## Background
The joystick and pedal valves of a small excavator run on low-pressure pilot oil. A maker of excavator main pumps needs a hydraulic gear pump for this oil. It bolts to the back of the main pump, is driven through it, and works whenever the engine runs. The yearly volume is 5,000.

## Goals
- Deliver at least 3.5 L/min at 800 rpm and 40 bar, with oil at 80 °C.
- Draw no more than 1.5 kW at 2,200 rpm and 40 bar.
- Withstand a 120 bar proof test at the outlet.
- Run 8,000 hours without being opened.
- Accept a main pump shaft that is not exactly in line.

## Constraints
- Mass: 6 kg at most.
- Room: 110 mm behind the mounting face; 140 mm along the line from shaft to suction opening, and 150 mm across it.
- Mineral hydraulic oil, cleanliness ISO 4406 20/18/13. The relief valve is in the machine's pilot circuit.
- Ships with the outlet closed.

Interfaces, looking at the pump's mounting face, with the shaft turning clockwise:
- Main pump recess: 82.55 mm, 7 mm deep, on the shaft axis.
- Two M10 mounting bolts, 122 mm apart, centred on the shaft; their line rises to the right at 69° to the horizontal.
- Suction opening: 16 mm wide, 28 mm high, centred 50.9 mm left of the shaft.
- The main pump brings a face ring of 2 mm cord, which encloses recess and suction opening together. Its centre line follows a 90 mm circle about the shaft and a 48 mm circle centred 39.9 mm to the left.
- Main pump shaft: male spline JIS D2001 15 × 10 × 1.25. It ends 5.5 mm in front of the mounting face and has a 20 mm shoulder 16 mm in front of it. The space round it is wet, at tank pressure.
- Outlet: G1/2 female, facing down.

---

## How much oil a turn
The slow, hot case sets the displacement. If a fifth of the flow leaks, 3.5 L/min at 800 rpm needs 3.5 / 0.8 / 0.8 = 5.5 cm³ a turn. The power limit sets the top: 1.5 kW at 2,200 rpm is 6.5 N m, or about 7.7 cm³ if a quarter goes in friction.

I take two 12-tooth gears of module 2.5, 12 mm wide, at 31.8 mm centres. With tip radius 18.38, half-centres 15.9 and base pitch 7.38 mm, a turn moves 2π × 12 × (18.38² − 15.9² − 7.38²/12) = 6.1 cm³. That is 4.9 L/min at 800 rpm and 13.3 at 2,200, before leakage.

Twelve teeth at 20° are undercut below a profile shift of 0.3, so the shift is 0.4. The contact ratio is 1.2.

## Loads at 40 bar
- Torque: 6.1 cm³ × 4 MPa / 2π = 3.9 N m; about 5 N m with friction.
- Side load on a gear: at most 4 MPa × 12 × 36.76 = 1.8 kN, or 1.8 kN / (2 × 18 × 15) = 3.3 MPa on its two bushes.
- Lift on the cover: 3,550 mm² inside its seal × 4 MPa = 14 kN; 43 kN at proof pressure.

## Main choices

| Choice | Taken | Alternative, and why it loses |
|---|---|---|
| Gear set | External pair on 18 mm journals, sliding at 2.1 m/s | Internal gear set: an outer rotor some 50 mm across, turning at 6/7 of shaft speed, slides at 4.9 m/s in the casing |
| Gear end faces | Blocks pressed to the gears by outlet oil | Fixed walls: a 0.05 mm gap at each face leaks about 9 L/min |
| Casing | Blind pocket and one cover | Ring between two end plates: a second joint under 14 kN, and dowels between spigot and gears |
| Casing metal | Grey iron | Aluminium: at 80 °C the 37 mm bores open about 0.027 mm more than the steel gears grow |
| Drive | Loose splined sleeve | Splined socket in the gear's shaft: a 15 mm spline leaves 1.5 mm of wall in an 18 mm journal |

The 9 L/min comes from w·h³·p / 12µL, with four half-rings 34 mm long and 3.9 mm wide between tooth root and journal, and oil of 10 mPa·s. At 0.02 mm the same sum gives 0.6 L/min.

## Blocks that follow the gears
A bearing block 17 mm thick floats at each end of the gears. The pocket is 46.2 mm deep for a 46 mm stack, so 0.2 mm of end play is left. A rubber seal shaped like a 3 divides the back of each block. Outside the 3, outlet oil pushes the block to the gears; inside it, round the bushes, is inlet oil. I estimate 975 mm² of pressed area behind, against 750 to 930 mm² in front; tests must confirm it.

The seal's bead stands 3.05 mm high in a 2.5 mm space, a squeeze of 18%. A nylon strip on the seal's ledge bridges the gap to the casing, so that the rubber cannot be pushed into it.

The blocks are 36.88 mm across in 37 mm bores. Over 68.7 mm of length, aluminium grows 0.047 mm more than iron by 80 °C, which leaves 0.07 of the 0.12 mm play.

Pressure pushes the gears toward the inlet. Of the 0.12 mm tip gap, the block's play takes 0.06 and the bush's 0.025, so the tips run 0.035 mm from the wall, or 0.015 with a bush at its widest, 18.06 mm.

Oil trapped between two tooth pairs needs a way out. Contacts one base pitch apart span 6.54 mm across the block, so two recesses with a 6.5 mm land between them vent it almost throughout, one to each side. Shallow grooves open both ends of every bush to the inlet.

## Getting oil over the pocket
The suction opening lies beside the spigot, but the gears want oil beside their mesh. A cored duct crosses above the pocket's roof and drops down a 16 mm well. At full flow the well sees 222 cm³/s / 201 mm² = 1.1 m/s; the 12 mm outlet bore sees 2.0 m/s. The roof between duct and pocket is 6.8 mm thick, and 5.8 mm beside the well on the inlet side.

## Joining two shafts
The sleeve is 31 mm long and splined right through. Its countersunk mouth rests on a cone on the gear's shaft, and the main pump's shoulder leaves it 1 mm of float. On the shorter engagement, 7.5 mm, the flanks carry 5 N m / 6.8 mm / (10 × 1.125 × 7.5 mm²) = 9 MPa. The shaft's 11.2 mm neck sees 18 MPa in torsion.

A lip seal closes the shaft hole, and a retaining ring keeps it in.

## Pieces and processes at 5,000 a year

| Piece | Material | Process | What it asks of the shape |
|---|---|---|---|
| Body | cast iron GJL-300 | sand cast with cores, milled | 1° draft, fillets, machining stock |
| Cover | cast iron GJL-300 | sand cast, milled, phosphated | draft; a groove for a stock cutter |
| Drive and idler gears | 20MnCr5 | turned, hobbed, carburised, ground | journals below the tooth roots; a neck where the spline hob runs out |
| Coupling sleeve | 42CrMo4 | turned, broached, hardened, blackened | one section right through |
| Bearing blocks (2) | aluminium A356 | gravity die cast, milled, lapped, tinned | too thick for pressure die casting; a groove a cutter can follow |
| Balance seals (2) | NBR | compression moulded | flat foot for the parting; room to bulge |
| Backup strips (2) | PA6 | injection moulded | even section |

Bought: four PTFE-lined bushes 18 × 20 × 15, lip seal 18 × 26 × 6, retaining ring, cover O-ring, two 6 mm dowels, four M10 × 35 bolts of grade 10.9 with spring washers, and a G1/2 shipping plug with its washer.

## Order of assembly
1. Press the dowels into the body and the bushes into the blocks; lay seals and strips in the blocks.
2. Slide in the front block, both gears, then the rear block.
3. Lay the O-ring in the cover, close it over the dowels, and tighten the bolts crosswise.
4. Press in the lip seal over a fitting sleeve on the spline; fit its ring, then the coupling sleeve.
5. Run in, test and plug the outlet.

## Check against the brief
- **3.5 L/min at 800 rpm:** to be tested. The ideal flow is 4.9, so leakage may take 1.4.
- **1.5 kW:** 5 N m × 230 rad/s = 1.15 kW; the friction share is to be tested.
- **120 bar proof:** to be tested. Taken as a strip between bolt rows 64 mm apart, the cover sees 0.75 × 12 × 64² / 15.5² = 153 MPa, against about 270 MPa strength at this thickness. The roof under the 16 mm duct sees 0.5 × 12 × 16² / 6.8² = 33 MPa. Bolts tightened to 61 N m clamp about 30 kN each, 120 kN against 43.
- **8,000 hours:** to be tested, in oil of 20/18/13. At 3.3 MPa and 2.1 m/s the bushes need an oil film; block faces, splines and lip seal wear too.
- **Shafts out of line:** to be tested. The gear's spline has 0.1 mm of flank play, but the gear itself moves 0.085 mm under pressure, or 0.105 with the widest bush. The buyer must still say how far out the shafts may be; then the sleeve's tilt can be worked out.
- **Mass:** met, 5.45 kg from the volumes of the pieces, against 6.
- **Room:** met. 98 mm of 110 behind the mounting face, bolt heads included; 123 × 136 mm seen along the shaft, against 140 × 150.
- **Interfaces:** met in nominal size. The spigot is 82.52 mm for the 82.55 mm recess, and 6.35 mm high for its 7 mm; its tolerance has yet to be set; bolt pattern, suction opening, ring groove, spline and port follow the brief.
- **Outlet closed for shipping:** met by the plug.

Weak spots still open:
- A356 is no bearing alloy, so the running faces depend on their oil film and 3 µm of tin. If they score in the life test, the blocks need a bearing alloy.
- The 0.2 mm lead at the pocket's mouth lets a little oil round the rear balance seal; if that costs too much flow, it must shrink.
- The lower mounting bolt sits in line with the outlet fitting, so it must go in after the shipping plug comes out and before the hose goes on. The buyer hasn't agreed to this yet; failing that, the port must move sideways.
- The gears run directly in the body, so a scored pocket means a new pump. The tolerances that bring the tips to the wall must be added up before release.

design.py (build123d, millimetres) builds the pieces and their assembly, and ends with product, the parts list, where each made piece names the folder of its shop programs. Its other words: bodies: what moves as one, the first standing still; joins: how the copies of a body hold; joints: a tree, each at 0 in the pose drawn; loose: taken away before the rest moves; flexible: thin and springy; couples: gears, screws, belts and cables; order: each copy with the way it comes from, and how far; show: about six seconds of the product at work; comes_out: pulls right out; part_of: the larger machine; yearly: how many are made in a year; spec: the ratings, loads, sizes and flows of such a product; tolerances: datums, sizes and fits that matter, by piece.

FILE: design.py
from math import acos, cos, pi, radians, sin, sqrt, tan

from build123d import *


# Gears: 6.1 cm3 a turn, clockwise seen from the drive end
MODULE, TEETH, SHIFT, PRESSURE_ANGLE, BACKLASH = 2.5, 12, 0.4, 20, 0.05
GEAR_W, CENTRES = 12, 31.8
POCKET_D = MODULE * (TEETH + 2 + 2 * SHIFT)
TIP_D, ROOT_D = POCKET_D - 0.24, POCKET_D - 4.5 * MODULE  # under pressure the tips run about 0.035 from the wall at the inlet
AXIS_X = CENTRES / 2
AXES = [(AXIS_X, 0), (-AXIS_X, 0)]
BUSH_BORE, BUSH_D, BUSH_L = 18.02, 20, 15  # ISO 3547 wrapped bush, its bore 17.99 to 18.06 when fitted
JOURNAL_D, JOURNAL_L = 17.97, 16.5  # 18 f7
RAMP_D, RAMP_ANGLE = 16, 20  # lead for the shaft seal's lip, DIN 3760
UNDERCUT_D, UNDERCUT_R, CENTRE_D, LEAD = 17.4, 1, 4, 0.5

# Drive: involute spline JIS D2001 15 x 10 x 1.25, flank fit, on the shaft and right through the sleeve
SPLINE_SIZE, SPLINE_TEETH, SPLINE_MODULE, SPLINE_SHIFT, SPLINE_PLAY = 15, 10, 1.25, 0.8, 0.1
SPLINE_D = SPLINE_SIZE - 0.2 * SPLINE_MODULE
SPLINE_ROOT_D = SPLINE_MODULE * (SPLINE_TEETH + 2 * SPLINE_SHIFT - 2.5)  # the shaft's root, which touches nothing, lies 0.3 deeper for a stock hob
SPLINE_L, SPLINE_LEAD, NECK_D, NECK_L = 10, 1.5, 11.2, 10.5  # the neck lets the hob run out
SLEEVE_D, SLEEVE_BORE = 21.6, SPLINE_SIZE - 2 * SPLINE_MODULE
SLEEVE_L, SLEEVE_Z, SLEEVE_MOUTH, SLEEVE_ROOT_R = 31, 57, 16.5, 0.25  # either countersunk mouth seats on the shaft's coned shoulder

# Bearing blocks and their seals: outlet oil behind a block presses it to the gears
BLOCK_D, BLOCK_H, FILM, FLOAT = POCKET_D - 0.12, 17, 0.03, 0.07  # the bushed block still floats in hot oil
WAIST_D, WAIST_Y = 12, 15  # oil ways to the back of the block
RELIEF_W, RELIEF_LAND, RELIEF_DEPTH = 8, 6.5, 1.5  # vents for trapped oil
DRAIN_W, DRAIN_DEPTH = 4, 1  # open both ends of each bush, and the shaft seal, to the inlet's oil
GROOVE_R, GROOVE_W, GROOVE_DEPTH, GROOVE_BEND, GROOVE_END = 13.2, 3, 2.4, 2.8, 105
BEAD_W, SEAL_H, LEDGE_H, SEAL_OVER = 1, 3.05, 1.25, 0.12  # an L section; its ends press on the pocket's wall
STRIP_W, STRIP_H, STRIP_PLAY = 1.2, 1.3, 0.05  # the seal's ledge presses it to the casing, across the gap

# Casing: heights of the body are from its joint with the cover
CASE_L, CASE_W, CASE_END, CASE_BEVEL, CASE_R, DRAFT = 110, 84, 34, 30, 12, 1
BODY_H, COVER_H = 73, 15.5
EDGE_BREAK = 0.3  # round the mounting face, its groove and holes, and the spot face
FLANGE_D, FLANGE_H, FLANGE_R = 101, 10.5, 2.5
EAR_SPAN, EAR_ANGLE, EAR_W, EAR_REACH, EAR_R, EAR_HOLE = 122, 69, 26, 68, 6, 11
EAR_X, EAR_Y = EAR_SPAN / 2 * cos(radians(EAR_ANGLE)), EAR_SPAN / 2 * sin(radians(EAR_ANGLE))
EARS = [(AXIS_X - EAR_X, -EAR_Y), (AXIS_X + EAR_X, EAR_Y)]
EAR_SEAT_D, EAR_SEAT_DEPTH = 21, 0.5  # takes an ISO 7089 M10 washer
SCALLOP_D, SCALLOP_H, SCALLOP_R, SCALLOP_Y, SCALLOP_TAPER = 20, 14, 4, -50, 8
SPIGOT_D, SPIGOT_H = 82.55 - 0.03, 6.35  # the pilot size of SAE J744 A; the ears follow the main pump, so this is no SAE A flange
NOTCH_W, NOTCH_R, NOTCH_ANGLE = 11, 36, 60
NOTCH_WAYS = [Vector(1, 0).rotate(Axis.Z, side * NOTCH_ANGLE) for side in (-1, 1)]
TOP_Z = BODY_H + SPIGOT_H
FACE_RING_D, FACE_LOBE_D, FACE_LOBE_X = 90, 48, -24  # an empty groove; its O-ring comes with the main pump
PAD_W, PAD_FOOT_W, PAD_FOOT_Z, PAD_KNEE_Z, PAD_H, PAD_R, PAD_SLOPE = 57, 36, 3.5, 23, 3.5, 6, 30
PORT_Z, SPOT_D, SPOT_Y = 29, 36, -45
PORT_D, PORT_PITCH, PORT_THREAD_L = 20.96, 1.814, 18  # G1/2, ISO 228
PORT_DRILL, PORT_DEPTH, OUTLET_D = 19, 21, 12
POCKET_H = GEAR_W + 2 * (FILM + BLOCK_H + FLOAT)
POCKET_LEAD = 0.2  # small, since oil gets round the rear balance seal through it
CHANNEL_W, CHANNEL_L = 16, 38  # inlet and outlet rooms beside the mesh
INLET_W, INLET_L, INLET_X = 16, 28, -35  # suction opening beside the spigot
DUCT_Z, DUCT_H, DUCT_R, WELL_Y, WELL_Z = 53, 14.5, 3, 22, 15  # cored suction duct
THROAT_Y, THROAT_TOP = 15, POCKET_H + 1  # straight walls from the well meet the gear chambers in blunt edges
SHAFT_HOLE, LIP_D, LIP_H, LIP_Z = 19, 26, 6, 49
ENTRY_D, LIP_LEAD, LIP_LEAD_ANGLE = 28, 1, 30  # the shaft seal passes bore and circlip groove untouched
CLIP_D, CLIP_BORE, CLIP_H, CLIP_GAP, CLIP_GROOVE_W = 29.4, 23.6, 1.2, 5, 1.3  # DIN 472, without its plier eyes
CLIP_Z = LIP_Z + LIP_H + 0.3
RING_W, RING_DEPTH, CORD, COVER_RING_D = 3, 1.5, 2, 47  # O-ring grooves

# Fasteners
BOLT_D, BOLT_PITCH, BOLT_L, BOLT_AF, BOLT_HEAD, BOLT_TURN, BOLT_SQUARE = 10, 1.5, 35, 17, 7, 24, 64  # JIS B1180
BOLTS = [(x * BOLT_SQUARE / 2, y * BOLT_SQUARE / 2) for x, y in ((1, -1), (1, 1), (-1, 1), (-1, -1))]
BOLT_HOLE, TAP_DEPTH, TAP_DRILL_DEPTH = 11, 21, 26
WASHER_D, WASHER_BORE, WASHER_H, WASHER_GAP = 18.4, 10.2, 2.5, 1  # JIS B1251, pressed flat
DOWEL_D, DOWEL_L, DOWEL_IN, DOWEL_X = 6, 16, 10, 48
DOWEL_DRILL, DOWEL_SLIP, DOWEL_DEPTH = 5.8, 6.1, 6.2
DOWEL_OVER, BUSH_OVER, LIP_OVER = 0.012, 0.055, 0.2  # oversize before pressing in
DOWELS = [(DOWEL_X, 0), (-DOWEL_X, 0)]

# Shipping plug
PLUG_D, PLUG_H, PLUG_EDGE, PLUG_DRAFT = 30, 9.5, 0.8, 1
PLUG_RIBS, RIB_H, RIB_R = 48, 0.4, 0.9
RECESS_D, RECESS_DEPTH, HEX_AF, HEX_DEPTH = 21, 7, 10.4, 9  # for a 10 mm key
SHANK_L, SHANK_BORE, BOSS_D, PLUG_WALL = 12, 16.4, 13.8, 2
GASKET_D, GASKET_H, GASKET_FITTED = 30, 2.5, 2.1

UP = (Align.CENTER, Align.CENTER, Align.MIN)
DOWN = (Align.CENTER, Align.CENTER, Align.MAX)
GEAR_Z = POCKET_H / 2
SHOULDER = SLEEVE_Z + (SLEEVE_MOUTH - RAMP_D) / 2 - GEAR_Z
NECK_FOOT = SHOULDER + (RAMP_D - NECK_D) / 2
SHAFT_END = SHOULDER + NECK_L + SPLINE_L
REAR_END = GEAR_W / 2 + JOURNAL_L


def drilled(d, depth, point=140):
    """A blind hole down from the origin, with the drill's point."""
    with BuildPart() as hole:
        with BuildSketch(Plane.XZ):
            Polygon((0, 0), (0, -depth - d / 2 / tan(radians(point / 2))), (d / 2, -depth), (d / 2, 0), align=None)
        revolve(axis=Axis.Z)
    return hole.part


def reamed(d, depth):
    """A dowel hole; its drill goes on a little further."""
    with BuildPart() as hole:
        add(drilled(DOWEL_DRILL, depth + 1))
        Cylinder(d / 2, depth, align=DOWN)
    return hole.part


def toothed(module, teeth, shift, backlash, root_d, tip_d):
    """An involute outline with a tooth on +x; a root under the base circle is fully rounded."""
    angle = radians(PRESSURE_ANGLE)
    thickness = module * (pi / 2 + 2 * shift * tan(angle)) - backlash
    base, root, tip = module * teeth / 2 * cos(angle), root_d / 2, tip_d / 2
    start = max(base + 0.02, root)

    def involute(a):
        return tan(a) - a

    def at(r, a):
        return r * cos(a), r * sin(a)

    radii = [start + (tip - start) * (i / 5) ** 2 for i in range(6)]
    flank = [(r, thickness / module / teeth + involute(angle) - involute(acos(base / r))) for r in radii]
    with BuildSketch() as outline:
        with BuildLine():
            for turn in (2 * pi * i / teeth for i in range(teeth)):
                rising = Spline([at(r, turn - a) for r, a in flank])
                falling = Spline([at(r, turn + a) for r, a in flank])
                ThreePointArc(rising @ 1, at(tip, turn), falling @ 1)
                ThreePointArc(falling @ 0, at(root, turn + pi / teeth), at(start, turn + 2 * pi / teeth - flank[0][1]))
        make_face()
    return outline.sketch


def spline_outline(play, root_d, tip_d):
    return toothed(SPLINE_MODULE, SPLINE_TEETH, SPLINE_SHIFT, play, root_d, tip_d)


def case_blank(top, bottom):
    """The casing between two heights: a rectangle with bevelled, rounded corners, drafted through the joint at z = 0."""
    side = CASE_L / 2 - (CASE_W - CASE_END) / 2 * tan(radians(CASE_BEVEL))
    half = [(side, -CASE_W / 2), (CASE_L / 2, -CASE_END / 2), (CASE_L / 2, CASE_END / 2), (side, CASE_W / 2)]
    with BuildPart() as blank:
        with BuildSketch(Plane.XY.offset(top)) as outline:
            Polygon(*half, *[(-x, -y) for x, y in half], align=None)
            fillet(outline.vertices(), CASE_R)
            if top:
                offset(amount=top * tan(radians(DRAFT)))
        extrude(amount=bottom - top, taper=DRAFT)
    return blank.part


def flange_outline():
    with BuildSketch() as outline:
        with Locations(AXES[0]):
            Circle(FLANGE_D / 2)
        with Locations(*[(x, y / EAR_Y * EAR_REACH / 2) for x, y in EARS]):
            Rectangle(EAR_W, EAR_REACH)
        fillet(outline.vertices().filter_by(lambda v: abs(v.Y) > 1), EAR_R)
    return outline.sketch


def notch_outlines():
    with BuildSketch() as outlines:
        for way in NOTCH_WAYS:
            SlotCenterPoint(way * SPIGOT_D / 2 + AXES[0], way * NOTCH_R + AXES[0], NOTCH_W)
    return outlines.sketch


def face_ring():
    """Centre line of the face seal's groove, round spigot and inlet."""
    a = acos((FACE_RING_D - FACE_LOBE_D) / 2 / (FACE_LOBE_X - AXIS_X))
    big, small = [[(x + d / 2 * cos(a), s * d / 2 * sin(a)) for s in (1, -1)] for x, d in ((AXIS_X, FACE_RING_D), (FACE_LOBE_X, FACE_LOBE_D))]
    with BuildLine() as ring:
        ThreePointArc(big[1], (AXIS_X + FACE_RING_D / 2, 0), big[0])
        Line(big[0], small[0])
        ThreePointArc(small[0], (FACE_LOBE_X - FACE_LOBE_D / 2, 0), small[1])
        Line(small[1], big[1])
    return ring.wire()


def cover_ring():
    """Centre line of the cover's O-ring."""
    with BuildSketch() as ring:
        SlotCenterToCenter(CENTRES, COVER_RING_D)
    return ring.wire()


def ring_groove(line):
    with BuildPart() as groove:
        add(Face(line.offset_2d(RING_W / 2), [line.offset_2d(-RING_W / 2)]))
        extrude(amount=RING_DEPTH, dir=(0, 0, -1))
    return groove.part


def pocket_outline(stock=0):
    with BuildSketch() as outline:
        with Locations(*AXES):
            Circle(POCKET_D / 2 - stock)
        SlotOverall(CHANNEL_L - 2 * stock, CHANNEL_W - 2 * stock, rotation=90)
    return outline.sketch


def suction_duct():
    """From the inlet in the mounting face, over the pocket's roof and down beside the mesh."""
    start, end = Vector(INLET_X, (INLET_L - INLET_W) / 2), Vector(0, WELL_Y)
    with BuildPart() as throat:
        with BuildSketch(Plane.XY.offset(WELL_Z)):
            SlotCenterPoint((0, (THROAT_Y + WELL_Y) / 2), end, INLET_W)
        extrude(amount=THROAT_TOP - WELL_Z)
        fillet(throat.edges().filter_by(Plane.XY), DUCT_R)
    with BuildPart() as duct:
        with BuildSketch(Plane.XY.offset(DUCT_Z)):
            SlotCenterPoint((start + end) / 2, end, INLET_W)
        extrude(amount=DUCT_H)
        fillet(duct.edges().filter_by(Plane.XY), DUCT_R)
        with BuildSketch(Plane.XY.offset(DUCT_Z + DUCT_R)):
            with Locations((INLET_X, 0)):
                SlotOverall(INLET_L, INLET_W, rotation=90)
        extrude(amount=TOP_Z - DUCT_Z)
        with Locations((0, WELL_Y, WELL_Z + DUCT_R)):
            Cylinder(INLET_W / 2, DUCT_Z - WELL_Z, align=UP)
        add(throat.part)
    return duct.part


def scallop():
    """Room for the head of the mounting bolt above the port."""
    with BuildPart() as room:
        with BuildSketch(Plane.XY.offset(BODY_H - FLANGE_H)):
            with Locations((EARS[0][0], SCALLOP_Y)):
                Circle(SCALLOP_D / 2)
        extrude(amount=-SCALLOP_H, taper=SCALLOP_TAPER)
        fillet(room.edges().sort_by(Axis.Z)[0], SCALLOP_R)
    return room.part


def body_outside(stock=0):
    """The cast outside up to the mounting face, with stock there and on the joint."""
    top, lean = BODY_H + stock, tan(radians(DRAFT))
    wall = Plane.XZ.offset(CASE_W / 2).rotated((DRAFT, 0, 0))
    with BuildPart() as flange:
        with BuildSketch(Plane.XY.offset(top)):
            offset(flange_outline(), stock * lean)
        extrude(amount=-FLANGE_H - stock, taper=DRAFT)
        fillet(flange.edges().group_by(Axis.Z)[0], FLANGE_R)
    with BuildPart() as pad:
        with BuildSketch(wall) as foot:
            half = [(PAD_FOOT_W / 2, PAD_FOOT_Z), (PAD_W / 2, PAD_KNEE_Z), (PAD_W / 2 + BODY_H * lean, PAD_KNEE_Z + BODY_H)]
            Polygon(*half, *[(-x, z) for x, z in reversed(half)], align=None)
            fillet(foot.vertices(), PAD_R)
        extrude(amount=PAD_H, taper=PAD_SLOPE)
        fillet(pad.faces().sort_by(Axis.Y)[0].edges(), FLANGE_R)
        split(bisect_by=Plane.XY.offset(top), keep=Keep.BOTTOM)
    with BuildPart() as outside:
        add(case_blank(top, -stock))
        for boss in (pad.part, flange.part):
            before = outside.part
            add(boss)
            fillet([e for e in outside.edges() if (e @ 0.5).Z < top - 1 and before.is_inside(e @ 0.5, 0.001) and boss.is_inside(e @ 0.5, 0.001)], FLANGE_R)
    return outside.part


def make_body():
    with BuildPart() as body:
        add(body_outside())
        add([scallop(), suction_duct()], mode=Mode.SUBTRACT)
        with Locations((0, 0, BODY_H)):
            add(ring_groove(face_ring()), mode=Mode.SUBTRACT)
        with Locations(*[(x, y, BODY_H - FLANGE_H) for x, y in EARS]):
            Cylinder(EAR_HOLE / 2, FLANGE_H, align=UP, mode=Mode.SUBTRACT)
            Cylinder(EAR_SEAT_D / 2, EAR_SEAT_DEPTH, align=UP, mode=Mode.SUBTRACT)
        chamfer(body.edges(Select.LAST).filter_by(GeomType.CIRCLE).filter_by(lambda e: abs(e.radius - EAR_HOLE / 2) < 0.01), EDGE_BREAK)
        chamfer(body.edges().group_by(Axis.Z)[-1], EDGE_BREAK)
        with Locations((AXIS_X, 0, BODY_H)):
            Cylinder(SPIGOT_D / 2, SPIGOT_H, align=UP)
        with Locations((AXIS_X, 0, TOP_Z)):
            CounterBoreHole(SHAFT_HOLE / 2, LIP_D / 2, TOP_Z - LIP_Z, TOP_Z - GEAR_Z)
            Hole(ENTRY_D / 2, TOP_Z - CLIP_Z)
        extrude(Pos(0, 0, BODY_H) * notch_outlines(), SPIGOT_H, mode=Mode.SUBTRACT)
        chamfer(body.edges().group_by(Axis.Z)[-1], LEAD)
        extrude(pocket_outline(), POCKET_H, mode=Mode.SUBTRACT)
        with Locations(*AXES):
            Cone(POCKET_D / 2 + POCKET_LEAD, 0, POCKET_D / 2 + POCKET_LEAD, align=UP, mode=Mode.SUBTRACT)
        with Locations((AXIS_X, 0, CLIP_Z)):
            Cylinder(CLIP_D / 2, CLIP_GROOVE_W, align=UP, mode=Mode.SUBTRACT)
            Cone(LIP_D / 2, LIP_D / 2 + LIP_LEAD * tan(radians(LIP_LEAD_ANGLE)), LIP_LEAD, align=DOWN, mode=Mode.SUBTRACT)
        with Locations(*[Pos(x, y) * Rot(180, 0, 0) for x, y in BOLTS]):
            add(drilled(BOLT_D - BOLT_PITCH, TAP_DRILL_DEPTH), mode=Mode.SUBTRACT)
            Cylinder(BOLT_D / 2, TAP_DEPTH, align=DOWN, mode=Mode.SUBTRACT)
        with Locations(*[Pos(x, y) * Rot(180, 0, 0) for x, y in DOWELS]):
            add(reamed(DOWEL_D, DOWEL_IN), mode=Mode.SUBTRACT)
        with Locations(Pos(0, SPOT_Y, PORT_Z) * Rot(90, 0, 0)):
            Cylinder(SPOT_D / 2, PAD_H, align=UP, mode=Mode.SUBTRACT)
            chamfer(body.edges(Select.LAST).filter_by(GeomType.ELLIPSE), EDGE_BREAK)
            Cylinder(PORT_D / 2, PORT_THREAD_L, align=DOWN, mode=Mode.SUBTRACT)
            add([drilled(PORT_DRILL, PORT_DEPTH), drilled(OUTLET_D, -SPOT_Y - (CHANNEL_L - CHANNEL_W) / 2)], mode=Mode.SUBTRACT)
    return body.part


def make_cover():
    """The joint face is at z = 0."""
    with BuildPart() as cover:
        add(case_blank(0, -COVER_H))
        add(ring_groove(cover_ring()), mode=Mode.SUBTRACT)
        with Locations(*BOLTS):
            Hole(BOLT_HOLE / 2)
        with Locations(*DOWELS):
            add(reamed(DOWEL_SLIP, DOWEL_DEPTH), mode=Mode.SUBTRACT)
    return cover.part


def journal_profile(end, end_d=JOURNAL_D - 2 * LEAD, angle=45):
    """(r, z) from the gear's face to the tapered end of a journal."""
    face, r = GEAR_W / 2, JOURNAL_D / 2
    return [(ROOT_D / 2 - 1, face), (UNDERCUT_D / 2 + UNDERCUT_R, face), (r, face + UNDERCUT_R), (r, end - (r - end_d / 2) / tan(radians(angle))), (end_d / 2, end)]


def spline_profile():
    """(r, z) from the shaft's shoulder to its tip."""
    start, r = SHOULDER + NECK_L, SPLINE_D / 2
    return [(NECK_D / 2, NECK_FOOT), (NECK_D / 2, start), (r, start), (r, SHAFT_END - SPLINE_LEAD), (r - SPLINE_LEAD, SHAFT_END)]


def gear_shaft(front):
    """A gear with its rear journal, and the given profile in front; the gear's middle is at z = 0."""
    ends = [[*side, (CENTRE_D / 2, side[-1][1]), (0, side[-1][1] - CENTRE_D / 2 / tan(radians(30)))] for side in (front, journal_profile(REAR_END))]
    with BuildPart() as shaft:
        with BuildSketch(Plane.XZ):
            Polygon(*[(r, -z) for r, z in reversed(ends[1])], *ends[0], align=None)
            with Locations(*[(UNDERCUT_D / 2 + UNDERCUT_R, side * (GEAR_W / 2 + UNDERCUT_R)) for side in (1, -1)]):
                Circle(UNDERCUT_R, mode=Mode.SUBTRACT)
        revolve(axis=Axis.Z)
        extrude(toothed(MODULE, TEETH, SHIFT, BACKLASH, ROOT_D, TIP_D), GEAR_W / 2, both=True)
    return shaft.part


def make_idler_gear():
    return gear_shaft(journal_profile(REAR_END))


def make_drive_gear():
    with BuildPart() as gear:
        add(gear_shaft(journal_profile(SHOULDER, RAMP_D, RAMP_ANGLE) + spline_profile()))
        fillet(gear.edges().filter_by_position(Axis.Z, NECK_FOOT - 0.1, NECK_FOOT + 0.1), UNDERCUT_R)
        with BuildSketch(Plane.XY.offset(SHAFT_END)):
            Circle(SPLINE_D)
            add(spline_outline(SPLINE_PLAY, SPLINE_ROOT_D, SPLINE_D + 0.1), mode=Mode.SUBTRACT)
        extrude(amount=-SPLINE_L, mode=Mode.SUBTRACT)
    return gear.part


def sleeve_outline():
    with BuildSketch() as outline:
        add(spline_outline(0, SLEEVE_BORE, SPLINE_SIZE))
        fillet(outline.vertices().filter_by(lambda v: Vector(v).length > SPLINE_D / 2), SLEEVE_ROOT_R)
    return outline.sketch


def make_sleeve():
    with BuildPart() as sleeve:
        Cylinder(SLEEVE_D / 2, SLEEVE_L, align=UP)
        chamfer(sleeve.edges().filter_by(GeomType.CIRCLE), LEAD)
        extrude(sleeve_outline(), SLEEVE_L, mode=Mode.SUBTRACT)
        with Locations(Pos(), Pos(0, 0, SLEEVE_L) * Rot(180, 0, 0)):
            Cone(SLEEVE_MOUTH / 2, 0, SLEEVE_MOUTH / 2, align=UP, mode=Mode.SUBTRACT)
    return sleeve.part


def block_outline(stock=0):
    with BuildSketch() as outline:
        with Locations(*AXES):
            Circle(BLOCK_D / 2 + stock)
        with Locations((0, WAIST_Y), (0, -WAIST_Y)):
            Circle(WAIST_D / 2 - stock, mode=Mode.SUBTRACT)
    return outline.sketch


def groove_line(aside=0):
    """The 3 round both bushes, open to the inlet (+y); aside moves it toward the pressure zone."""
    r, span = GROOVE_R + aside, GROOVE_R + GROOVE_BEND
    dip = sqrt(span**2 - AXIS_X**2)
    leg = sqrt(span**2 - GROOVE_BEND**2)
    axis, way, across = Vector(AXIS_X, 0), Vector(1, 0).rotate(Axis.Z, GROOVE_END), Vector(0, -1).rotate(Axis.Z, GROOVE_END)
    with BuildLine() as line:
        waist = axis + Vector(-AXIS_X, -dip) * (r / span)
        TangentArc((0, GROOVE_BEND - aside - dip), waist, tangent=(1, 0))
        wrap = ThreePointArc(waist, (AXIS_X, -r), axis + (way * leg + across * GROOVE_BEND) * (r / span))
        bend = TangentArc(wrap @ 1, axis + way * leg + across * aside, tangent=wrap % 1)
        Line(bend @ 1, bend @ 1 + way * GROOVE_W)
        mirror(about=Plane.YZ)
    return line.wire()


def band(start, width, over=0):
    """A strip of the groove, from start off its low-pressure wall; its ends stand over the block's rim by over."""
    with BuildSketch() as strip:
        with BuildLine():
            inner, outer = groove_line(start - GROOVE_W / 2), groove_line(start + width - GROOVE_W / 2)
            add([inner, outer])
            for a, b in zip(*[w.vertices().sort_by(Axis.Y)[-2:].sort_by(Axis.X) for w in (inner, outer)]):
                Line(a, b)
        make_face()
        add(block_outline(over), mode=Mode.INTERSECT)
    return strip.sketch


def make_block():
    """The running face is at z = 0, the back with the seal groove above it."""
    with BuildPart() as block:
        extrude(block_outline(), BLOCK_H)
        chamfer(block.edges().group_by(Axis.Z)[-1], LEAD)  # clears the tool radius in the pocket's corner
        with Locations(*AXES):
            Hole(BUSH_D / 2)
        extrude(Pos(0, 0, BLOCK_H) * band(0, GROOVE_W), GROOVE_DEPTH, dir=(0, 0, -1), mode=Mode.SUBTRACT)
        with BuildSketch():
            with GridLocations(0, RELIEF_LAND + WAIST_Y, 1, 2):
                RectangleRounded(RELIEF_W, WAIST_Y, DRAIN_W / 2)
        extrude(amount=RELIEF_DEPTH, mode=Mode.SUBTRACT)
        with BuildSketch(Plane.XY, Plane.XY.offset(BLOCK_H - DRAIN_DEPTH)):
            for x, y in AXES:
                SlotCenterPoint((x / 2, WAIST_Y / 2), (x, y), DRAIN_W)
        extrude(amount=DRAIN_DEPTH, mode=Mode.SUBTRACT)
    return block.part


def make_balance_seal():
    with BuildPart() as seal:
        extrude(band(STRIP_PLAY, STRIP_W + BEAD_W, SEAL_OVER), LEDGE_H, dir=(0, 0, 1))
        extrude(band(STRIP_PLAY + STRIP_W, BEAD_W, SEAL_OVER), SEAL_H, dir=(0, 0, 1))
    return seal.part


def make_backup_strip():
    with BuildPart() as strip:
        extrude(band(STRIP_PLAY, STRIP_W), STRIP_H, dir=(0, 0, 1))
    return strip.part


def make_plug():
    """The face under the head is at z = 0; the shank is threaded G1/2."""
    floor = PLUG_H - RECESS_DEPTH
    with BuildPart() as plug:
        with BuildSketch():
            Circle(PLUG_D / 2)
        extrude(amount=PLUG_H, taper=PLUG_DRAFT)
        fillet(plug.edges().sort_by(Axis.Z)[-1], PLUG_EDGE)
        with PolarLocations(PLUG_D / 2 + RIB_H - RIB_R, PLUG_RIBS):
            Cone(RIB_R, RIB_R - 0.15, PLUG_H - PLUG_EDGE - 0.1, align=UP)
        Cylinder(PORT_D / 2, SHANK_L, align=DOWN)
        with BuildSketch(Plane.XY.offset(PLUG_H)):
            Circle(RECESS_D / 2)
        extrude(amount=-RECESS_DEPTH, taper=PLUG_DRAFT, mode=Mode.SUBTRACT)
        fillet(plug.faces().filter_by_position(Axis.Z, floor - 0.1, floor + 0.1).edges(), LEAD)
        with BuildSketch(Plane.XY.offset(floor)):
            RegularPolygon(HEX_AF / 2, 6, major_radius=False, rotation=90)
        extrude(amount=-HEX_DEPTH, taper=PLUG_DRAFT, mode=Mode.SUBTRACT)
        with BuildSketch(Plane.XZ):
            Polygon((BOSS_D / 2 - 0.1, -SHANK_L), (SHANK_BORE / 2 + 0.1, -SHANK_L), (SHANK_BORE / 2 - 0.1, 0), (BOSS_D / 2 + 0.1, 0), align=None)
        revolve(axis=Axis.Z, mode=Mode.SUBTRACT)
        with Locations((0, 0, floor - HEX_DEPTH - PLUG_WALL)):
            Cylinder(BOSS_D / 2 + 0.2, SHANK_L, align=DOWN, mode=Mode.SUBTRACT)
    return plug.part


def ring(outside, bore, height, gap=0):
    """A bought ring, split if it has a gap."""
    with BuildPart() as part:
        Cylinder(outside / 2, height, align=UP)
        Hole(bore / 2)
        if gap:
            with Locations((0, outside / 2, 0)):
                Box(gap, outside, height, align=UP, mode=Mode.SUBTRACT)
    return part.part


def make_bolt():
    corner = BOLT_AF / sqrt(3)
    land = (corner - BOLT_AF / 2) * tan(radians(30))
    with BuildPart() as bolt:
        with BuildSketch(Plane.XZ):
            Polygon((0, BOLT_HEAD), (0, 0), (BOLT_AF / 2, 0), (corner, land), (corner, BOLT_HEAD - land), (BOLT_AF / 2, BOLT_HEAD), align=None)
        revolve(axis=Axis.Z)
        with BuildSketch():
            RegularPolygon(corner, 6)
        extrude(amount=BOLT_HEAD, mode=Mode.INTERSECT)
        Cylinder(BOLT_D / 2, BOLT_L, align=DOWN)
        chamfer(bolt.edges().sort_by(Axis.Z)[0], BOLT_PITCH / 2)
    return bolt.part


def make_dowel():
    with BuildPart() as dowel:
        Cylinder((DOWEL_D + DOWEL_OVER) / 2, DOWEL_L, align=UP)
        chamfer(dowel.edges().filter_by(GeomType.CIRCLE), LEAD)
    return dowel.part


def make_lip_seal():
    """The open side, with the lip, faces the oil below; no steel ring or garter spring"""
    rim, lip = (LIP_D + LIP_OVER) / 2, JOURNAL_D / 2 - 0.2
    with BuildPart() as seal:
        with BuildSketch(Plane.XZ):
            Polygon((rim, 0), (rim, LIP_H), (lip + 0.5, LIP_H), (lip + 0.8, 3), (lip, 1.8), (lip + 0.8, 0.8), (lip + 2, 0.8), (lip + 2, LIP_H - 1.5), (rim - 1.2, LIP_H - 1.5), (rim - 1.2, 0), align=None)
        revolve(axis=Axis.Z)
    return seal.part


def make_cover_ring():
    line = cover_ring()
    with BuildPart() as cord:
        with BuildSketch(Plane(line @ 0, z_dir=line % 0)):
            Circle(CORD / 2)
        sweep(path=line)
    return cord.part


JOINT = BOLT_HEAD + WASHER_H + COVER_H
MESH = JOINT + GEAR_Z

if __name__ == "__main__":
    block, seal, strip, bolt, dowel = make_block(), make_balance_seal(), make_backup_strip(), make_bolt(), make_dowel()
    bush, washer = ring(BUSH_D + BUSH_OVER, BUSH_BORE, BUSH_L), ring(WASHER_D, WASHER_BORE, WASHER_H, WASHER_GAP)
    blocks = [Pos(0, 0, MESH) * Rot(0, flip, 0) * Pos(0, 0, GEAR_W / 2 + FILM) for flip in (0, 180)]
    groove, port = Pos(0, 0, BLOCK_H - GROOVE_DEPTH), Pos(0, SPOT_Y, JOINT + PORT_Z) * Rot(90, 0, 0)
    assembly = Compound(children=[
        Pos(0, 0, JOINT) * make_body(),  # Body-1
        Pos(0, 0, JOINT) * make_cover(),  # Cover-1
        Pos(AXIS_X, 0, MESH) * make_drive_gear(),  # Drive gear-1
        Pos(-AXIS_X, 0, MESH) * Rot(0, 0, 180 / TEETH) * make_idler_gear(),  # Idler gear-1
        Pos(AXIS_X, 0, JOINT + SLEEVE_Z) * make_sleeve(),  # Coupling sleeve-1
        *[place * block for place in blocks],  # Bearing block
        *[place * groove * seal for place in blocks],  # Balance seal
        *[place * Pos(0, 0, BLOCK_H + FLOAT - STRIP_H) * strip for place in blocks],  # Backup strip
        *[place * Pos(x, y, (BLOCK_H - BUSH_L) / 2) * bush for place in blocks for x, y in AXES],  # Bush
        Pos(AXIS_X, 0, JOINT + LIP_Z) * make_lip_seal(),  # Shaft seal-1
        Pos(AXIS_X, 0, JOINT + CLIP_Z) * ring(CLIP_D, CLIP_BORE, CLIP_H, CLIP_GAP),  # Retaining ring-1
        Pos(0, 0, JOINT - RING_DEPTH / 2) * make_cover_ring(),  # Cover O-ring-1
        *[Pos(x, y, JOINT + DOWEL_IN - DOWEL_L) * dowel for x, y in DOWELS],  # Dowel
        *[Pos(x, y, BOLT_HEAD) * washer for x, y in BOLTS],  # Spring washer
        *[Pos(x, y, BOLT_HEAD) * Rot(0, 0, BOLT_TURN) * Rot(180, 0, 0) * bolt for x, y in BOLTS],  # Cover bolt
        port * Pos(0, 0, GASKET_FITTED) * make_plug(),  # Shipping plug-1
        port * Pos(0, 0, (GASKET_FITTED - GASKET_H) / 2) * ring(GASKET_D, PORT_D, GASKET_H),  # Plug washer-1
    ])

ABOVE, BELOW, FRONT = [0, 0, 1], [0, 0, -1], [0, -1, 0]
product = {
    "name": "Hydraulic gear pilot pump",
    "yearly": 5000,
    "part_of": "excavator main pump",
    "pieces": {
        "Body": {"folder": "body", "material": "cast iron GJL-300", "finish": "cast iron",
                 "threads": [{"male": False, "d": PORT_D, "pitch": PORT_PITCH, "from": [0, SPOT_Y, PORT_Z], "to": [0, SPOT_Y + PORT_THREAD_L, PORT_Z]},
                             *[{"male": False, "d": BOLT_D, "pitch": BOLT_PITCH, "from": [x, y, 0], "to": [x, y, TAP_DEPTH]} for x, y in BOLTS]]},
        "Cover": {"folder": "cover", "material": "cast iron GJL-300", "finish": "#48484b phosphated iron"},
        "Drive gear": {"folder": "drive_gear", "material": "case-hardening steel 20MnCr5", "finish": "steel"},
        "Idler gear": {"folder": "idler_gear", "material": "case-hardening steel 20MnCr5", "finish": "steel"},
        "Coupling sleeve": {"folder": "sleeve", "material": "alloy steel 42CrMo4", "finish": "blackened steel"},
        "Bearing block": {"folder": "block", "material": "aluminium A356", "finish": "aluminium"},
        "Balance seal": {"folder": "balance_seal", "material": "rubber NBR", "finish": "black rubber"},
        "Backup strip": {"folder": "backup_strip", "material": "PA6", "finish": "white plastic"},
        "Shipping plug": {"bought": "threaded shipping plug G1/2, ribbed, hexagon socket 10", "material": "HDPE", "finish": "#e6b400 plastic",
                          "threads": [{"male": True, "d": PORT_D, "pitch": PORT_PITCH, "from": [0, 0, 0], "to": [0, 0, -SHANK_L]}]},
        "Bush": {"bought": "wrapped bush ISO 3547 18x20x15, PTFE-lined bronze", "material": "phosphor bronze", "finish": "bronze"},
        "Shaft seal": {"bought": "rotary shaft lip seal 18x26x6 NBR", "material": "rubber NBR", "finish": "black rubber"},
        "Retaining ring": {"bought": "circlip DIN 472 28x1.2", "material": "spring steel", "finish": "blackened steel", "flexible": True},
        "Cover O-ring": {"bought": "O-ring 65x2 NBR", "material": "rubber NBR", "finish": "black rubber"},
        "Dowel": {"bought": "dowel pin ISO 8734 6m6x16", "material": "bearing steel 100Cr6", "finish": "steel"},
        "Spring washer": {"bought": "spring washer JIS B1251 M10", "material": "spring steel", "finish": "blackened steel"},
        "Cover bolt": {"bought": "hexagon bolt JIS B1180 M10x35 10.9", "material": "bolt steel 23MnB4", "finish": "blackened steel",
                       "threads": [{"male": True, "d": BOLT_D, "pitch": BOLT_PITCH, "from": [0, 0, 0], "to": [0, 0, -BOLT_L]}]},
        "Plug washer": {"bought": "sealing washer G1/2 21x30x2.5 NBR", "material": "rubber NBR", "finish": "black rubber"},
    },
    "bodies": {"casing": ["Body-1"], "drive": ["Drive gear-1"], "idler": ["Idler gear-1"], "sleeve": ["Coupling sleeve-1"], "plug": ["Shipping plug-1", "Plug washer-1"]},
    "joins": [*[[f"Bush-{n + 1}", f"Bearing block-{n // 2 + 1}", "press"] for n in range(4)],
              ["Shaft seal-1", "Body-1", "press"], ["Dowel-1", "Body-1", "press"], ["Dowel-2", "Body-1", "press"]],  # dowels are a light drive fit, m6 in H7, trapped by the cover
    "joints": [
        {"name": "drive", "type": "hinge", "on": "casing", "moves": "drive", "at": [AXIS_X, 0, MESH], "axis": BELOW},
        {"name": "idler", "type": "hinge", "on": "casing", "moves": "idler", "at": [-AXIS_X, 0, MESH], "axis": BELOW},
        {"name": "sleeve", "type": "slide", "on": "drive", "moves": "sleeve", "at": [AXIS_X, 0, JOINT + SLEEVE_Z], "axis": ABOVE, "range": [0, NECK_L + SPLINE_L + 1], "loose": True},
        {"name": "plug", "type": "screw", "on": "casing", "moves": "plug", "at": [0, SPOT_Y, JOINT + PORT_Z], "axis": FRONT, "pitch": PORT_PITCH, "range": [0, 2520], "comes_out": True},
    ],
    "couples": [{"follows": "idler", "drive": "drive", "ratio": -1, "between": ["Idler gear-1", "Drive gear-1"]}],
    "order": [
        {"put": ["Body-1"]},
        {"put": ["Dowel-1", "Dowel-2"], "from": BELOW, "travel": 15},
        *[{"group": f"block {n}", "steps": [
            {"put": [f"Bearing block-{n}"]},
            {"put": [f"Bush-{2 * n - 1}", f"Bush-{2 * n}"], "from": back, "travel": 20},
            {"put": [f"Balance seal-{n}"], "from": back, "travel": 5},
            {"put": [f"Backup strip-{n}"], "from": back, "travel": 5}]} for n, back in ((1, ABOVE), (2, BELOW))],
        {"put": ["@block 1"], "from": BELOW, "travel": 60},
        {"put": ["Drive gear-1"], "from": BELOW, "travel": 90},
        {"put": ["Idler gear-1"], "from": BELOW, "travel": 60},
        {"put": ["@block 2"], "from": BELOW, "travel": 30},
        {"group": "cover", "steps": [{"put": ["Cover-1"]}, {"put": ["Cover O-ring-1"], "from": ABOVE, "travel": 5}]},
        {"put": ["@cover"], "from": BELOW, "travel": 15},
        {"put": [f"Spring washer-{n}" for n in range(1, 5)], "from": BELOW, "travel": 10},
        {"put": [f"Cover bolt-{n}" for n in range(1, 5)], "from": BELOW, "travel": 40},
        {"put": ["Shaft seal-1"], "from": ABOVE, "travel": 35},  # greased, on a fitting sleeve over the spline
        {"put": ["Retaining ring-1"], "from": ABOVE, "travel": 30},
        {"put": ["Coupling sleeve-1"], "from": ABOVE, "travel": 25},
        {"group": "plug", "steps": [{"put": ["Shipping plug-1"]}, {"put": ["Plug washer-1"], "from": [0, 1, 0], "travel": 15}]},
        {"put": ["@plug"], "from": FRONT, "travel": 20},
    ],
    "tolerances": {
        "Body": {"features": [*[{"at": [x, y, GEAR_Z], "d": POCKET_D, "size": "H7", "position": 0.012} for x, y in AXES],
                              {"at": [-AXIS_X, 0, POCKET_H], "place": 0.03}]},
        "Bearing block": {"features": [*[{"at": [x, -BLOCK_D / 2, BLOCK_H / 2], "size": "js7", "position": 0.022} for x, y in AXES],
                                       *[{"at": [x, -BUSH_D / 2, BLOCK_H / 2], "size": "H6", "position": 0.012} for x, y in AXES],
                                       {"at": [0, WAIST_Y / 3, BLOCK_H], "place": 0.03},  # back and groove floor, from the running face
                                       {"at": [AXIS_X, -GROOVE_R, BLOCK_H - GROOVE_DEPTH], "place": 0.03}]},
        **{gear: {"datums": [[JOURNAL_D / 2, 0, -GEAR_W], [ROOT_D / 2 - 1, 0, -GEAR_W / 2]],
                  "features": [*[{"at": [JOURNAL_D / 2, 0, z], "size": "js5"} for z in (GEAR_W, -GEAR_W)],
                               {"at": [TIP_D / 2, 0, 0], "size": "h6"},
                               {"at": [ROOT_D / 2 - 1, 0, GEAR_W / 2], "place": 0.005}]} for gear in ("Drive gear", "Idler gear")},
    },
    "show": [{"move": {"plug": 2520}, "seconds": 2}, {"move": {"drive": 1080}, "seconds": 4, "steady": True}],
    "spec": {
        "size": [123, 136, 113],
        "grams": 5450,
        "mates": [["Body-1", "G1/2 port"], ["Body-1", "spigot 82.55"], ["Body-1", f"PCD {EAR_SPAN}"],
                  ["Coupling sleeve-1", f"JIS D2001 spline {SPLINE_SIZE}x{SPLINE_TEETH}x{SPLINE_MODULE}"]],
        "loads": [{"in": "Body-1", "bar": 40}, {"joint": "drive", "newton_metres": 5}],  # the relief valve is in the excavator's pilot circuit
        # The tooth spaces carry the oil from the first passage to the second.
        "flows": [{"of": "mineral oil", "bar": 1, "in": [INLET_X, 0, JOINT + BODY_H - 3], "out": [0, CHANNEL_L / 2 - 3, MESH], "bore": 12},
                  {"of": "mineral oil", "bar": 40, "in": [0, 3 - CHANNEL_L / 2, MESH], "out": [0, SPOT_Y + PORT_THREAD_L, JOINT + PORT_Z], "bore": 8}],
    },
}
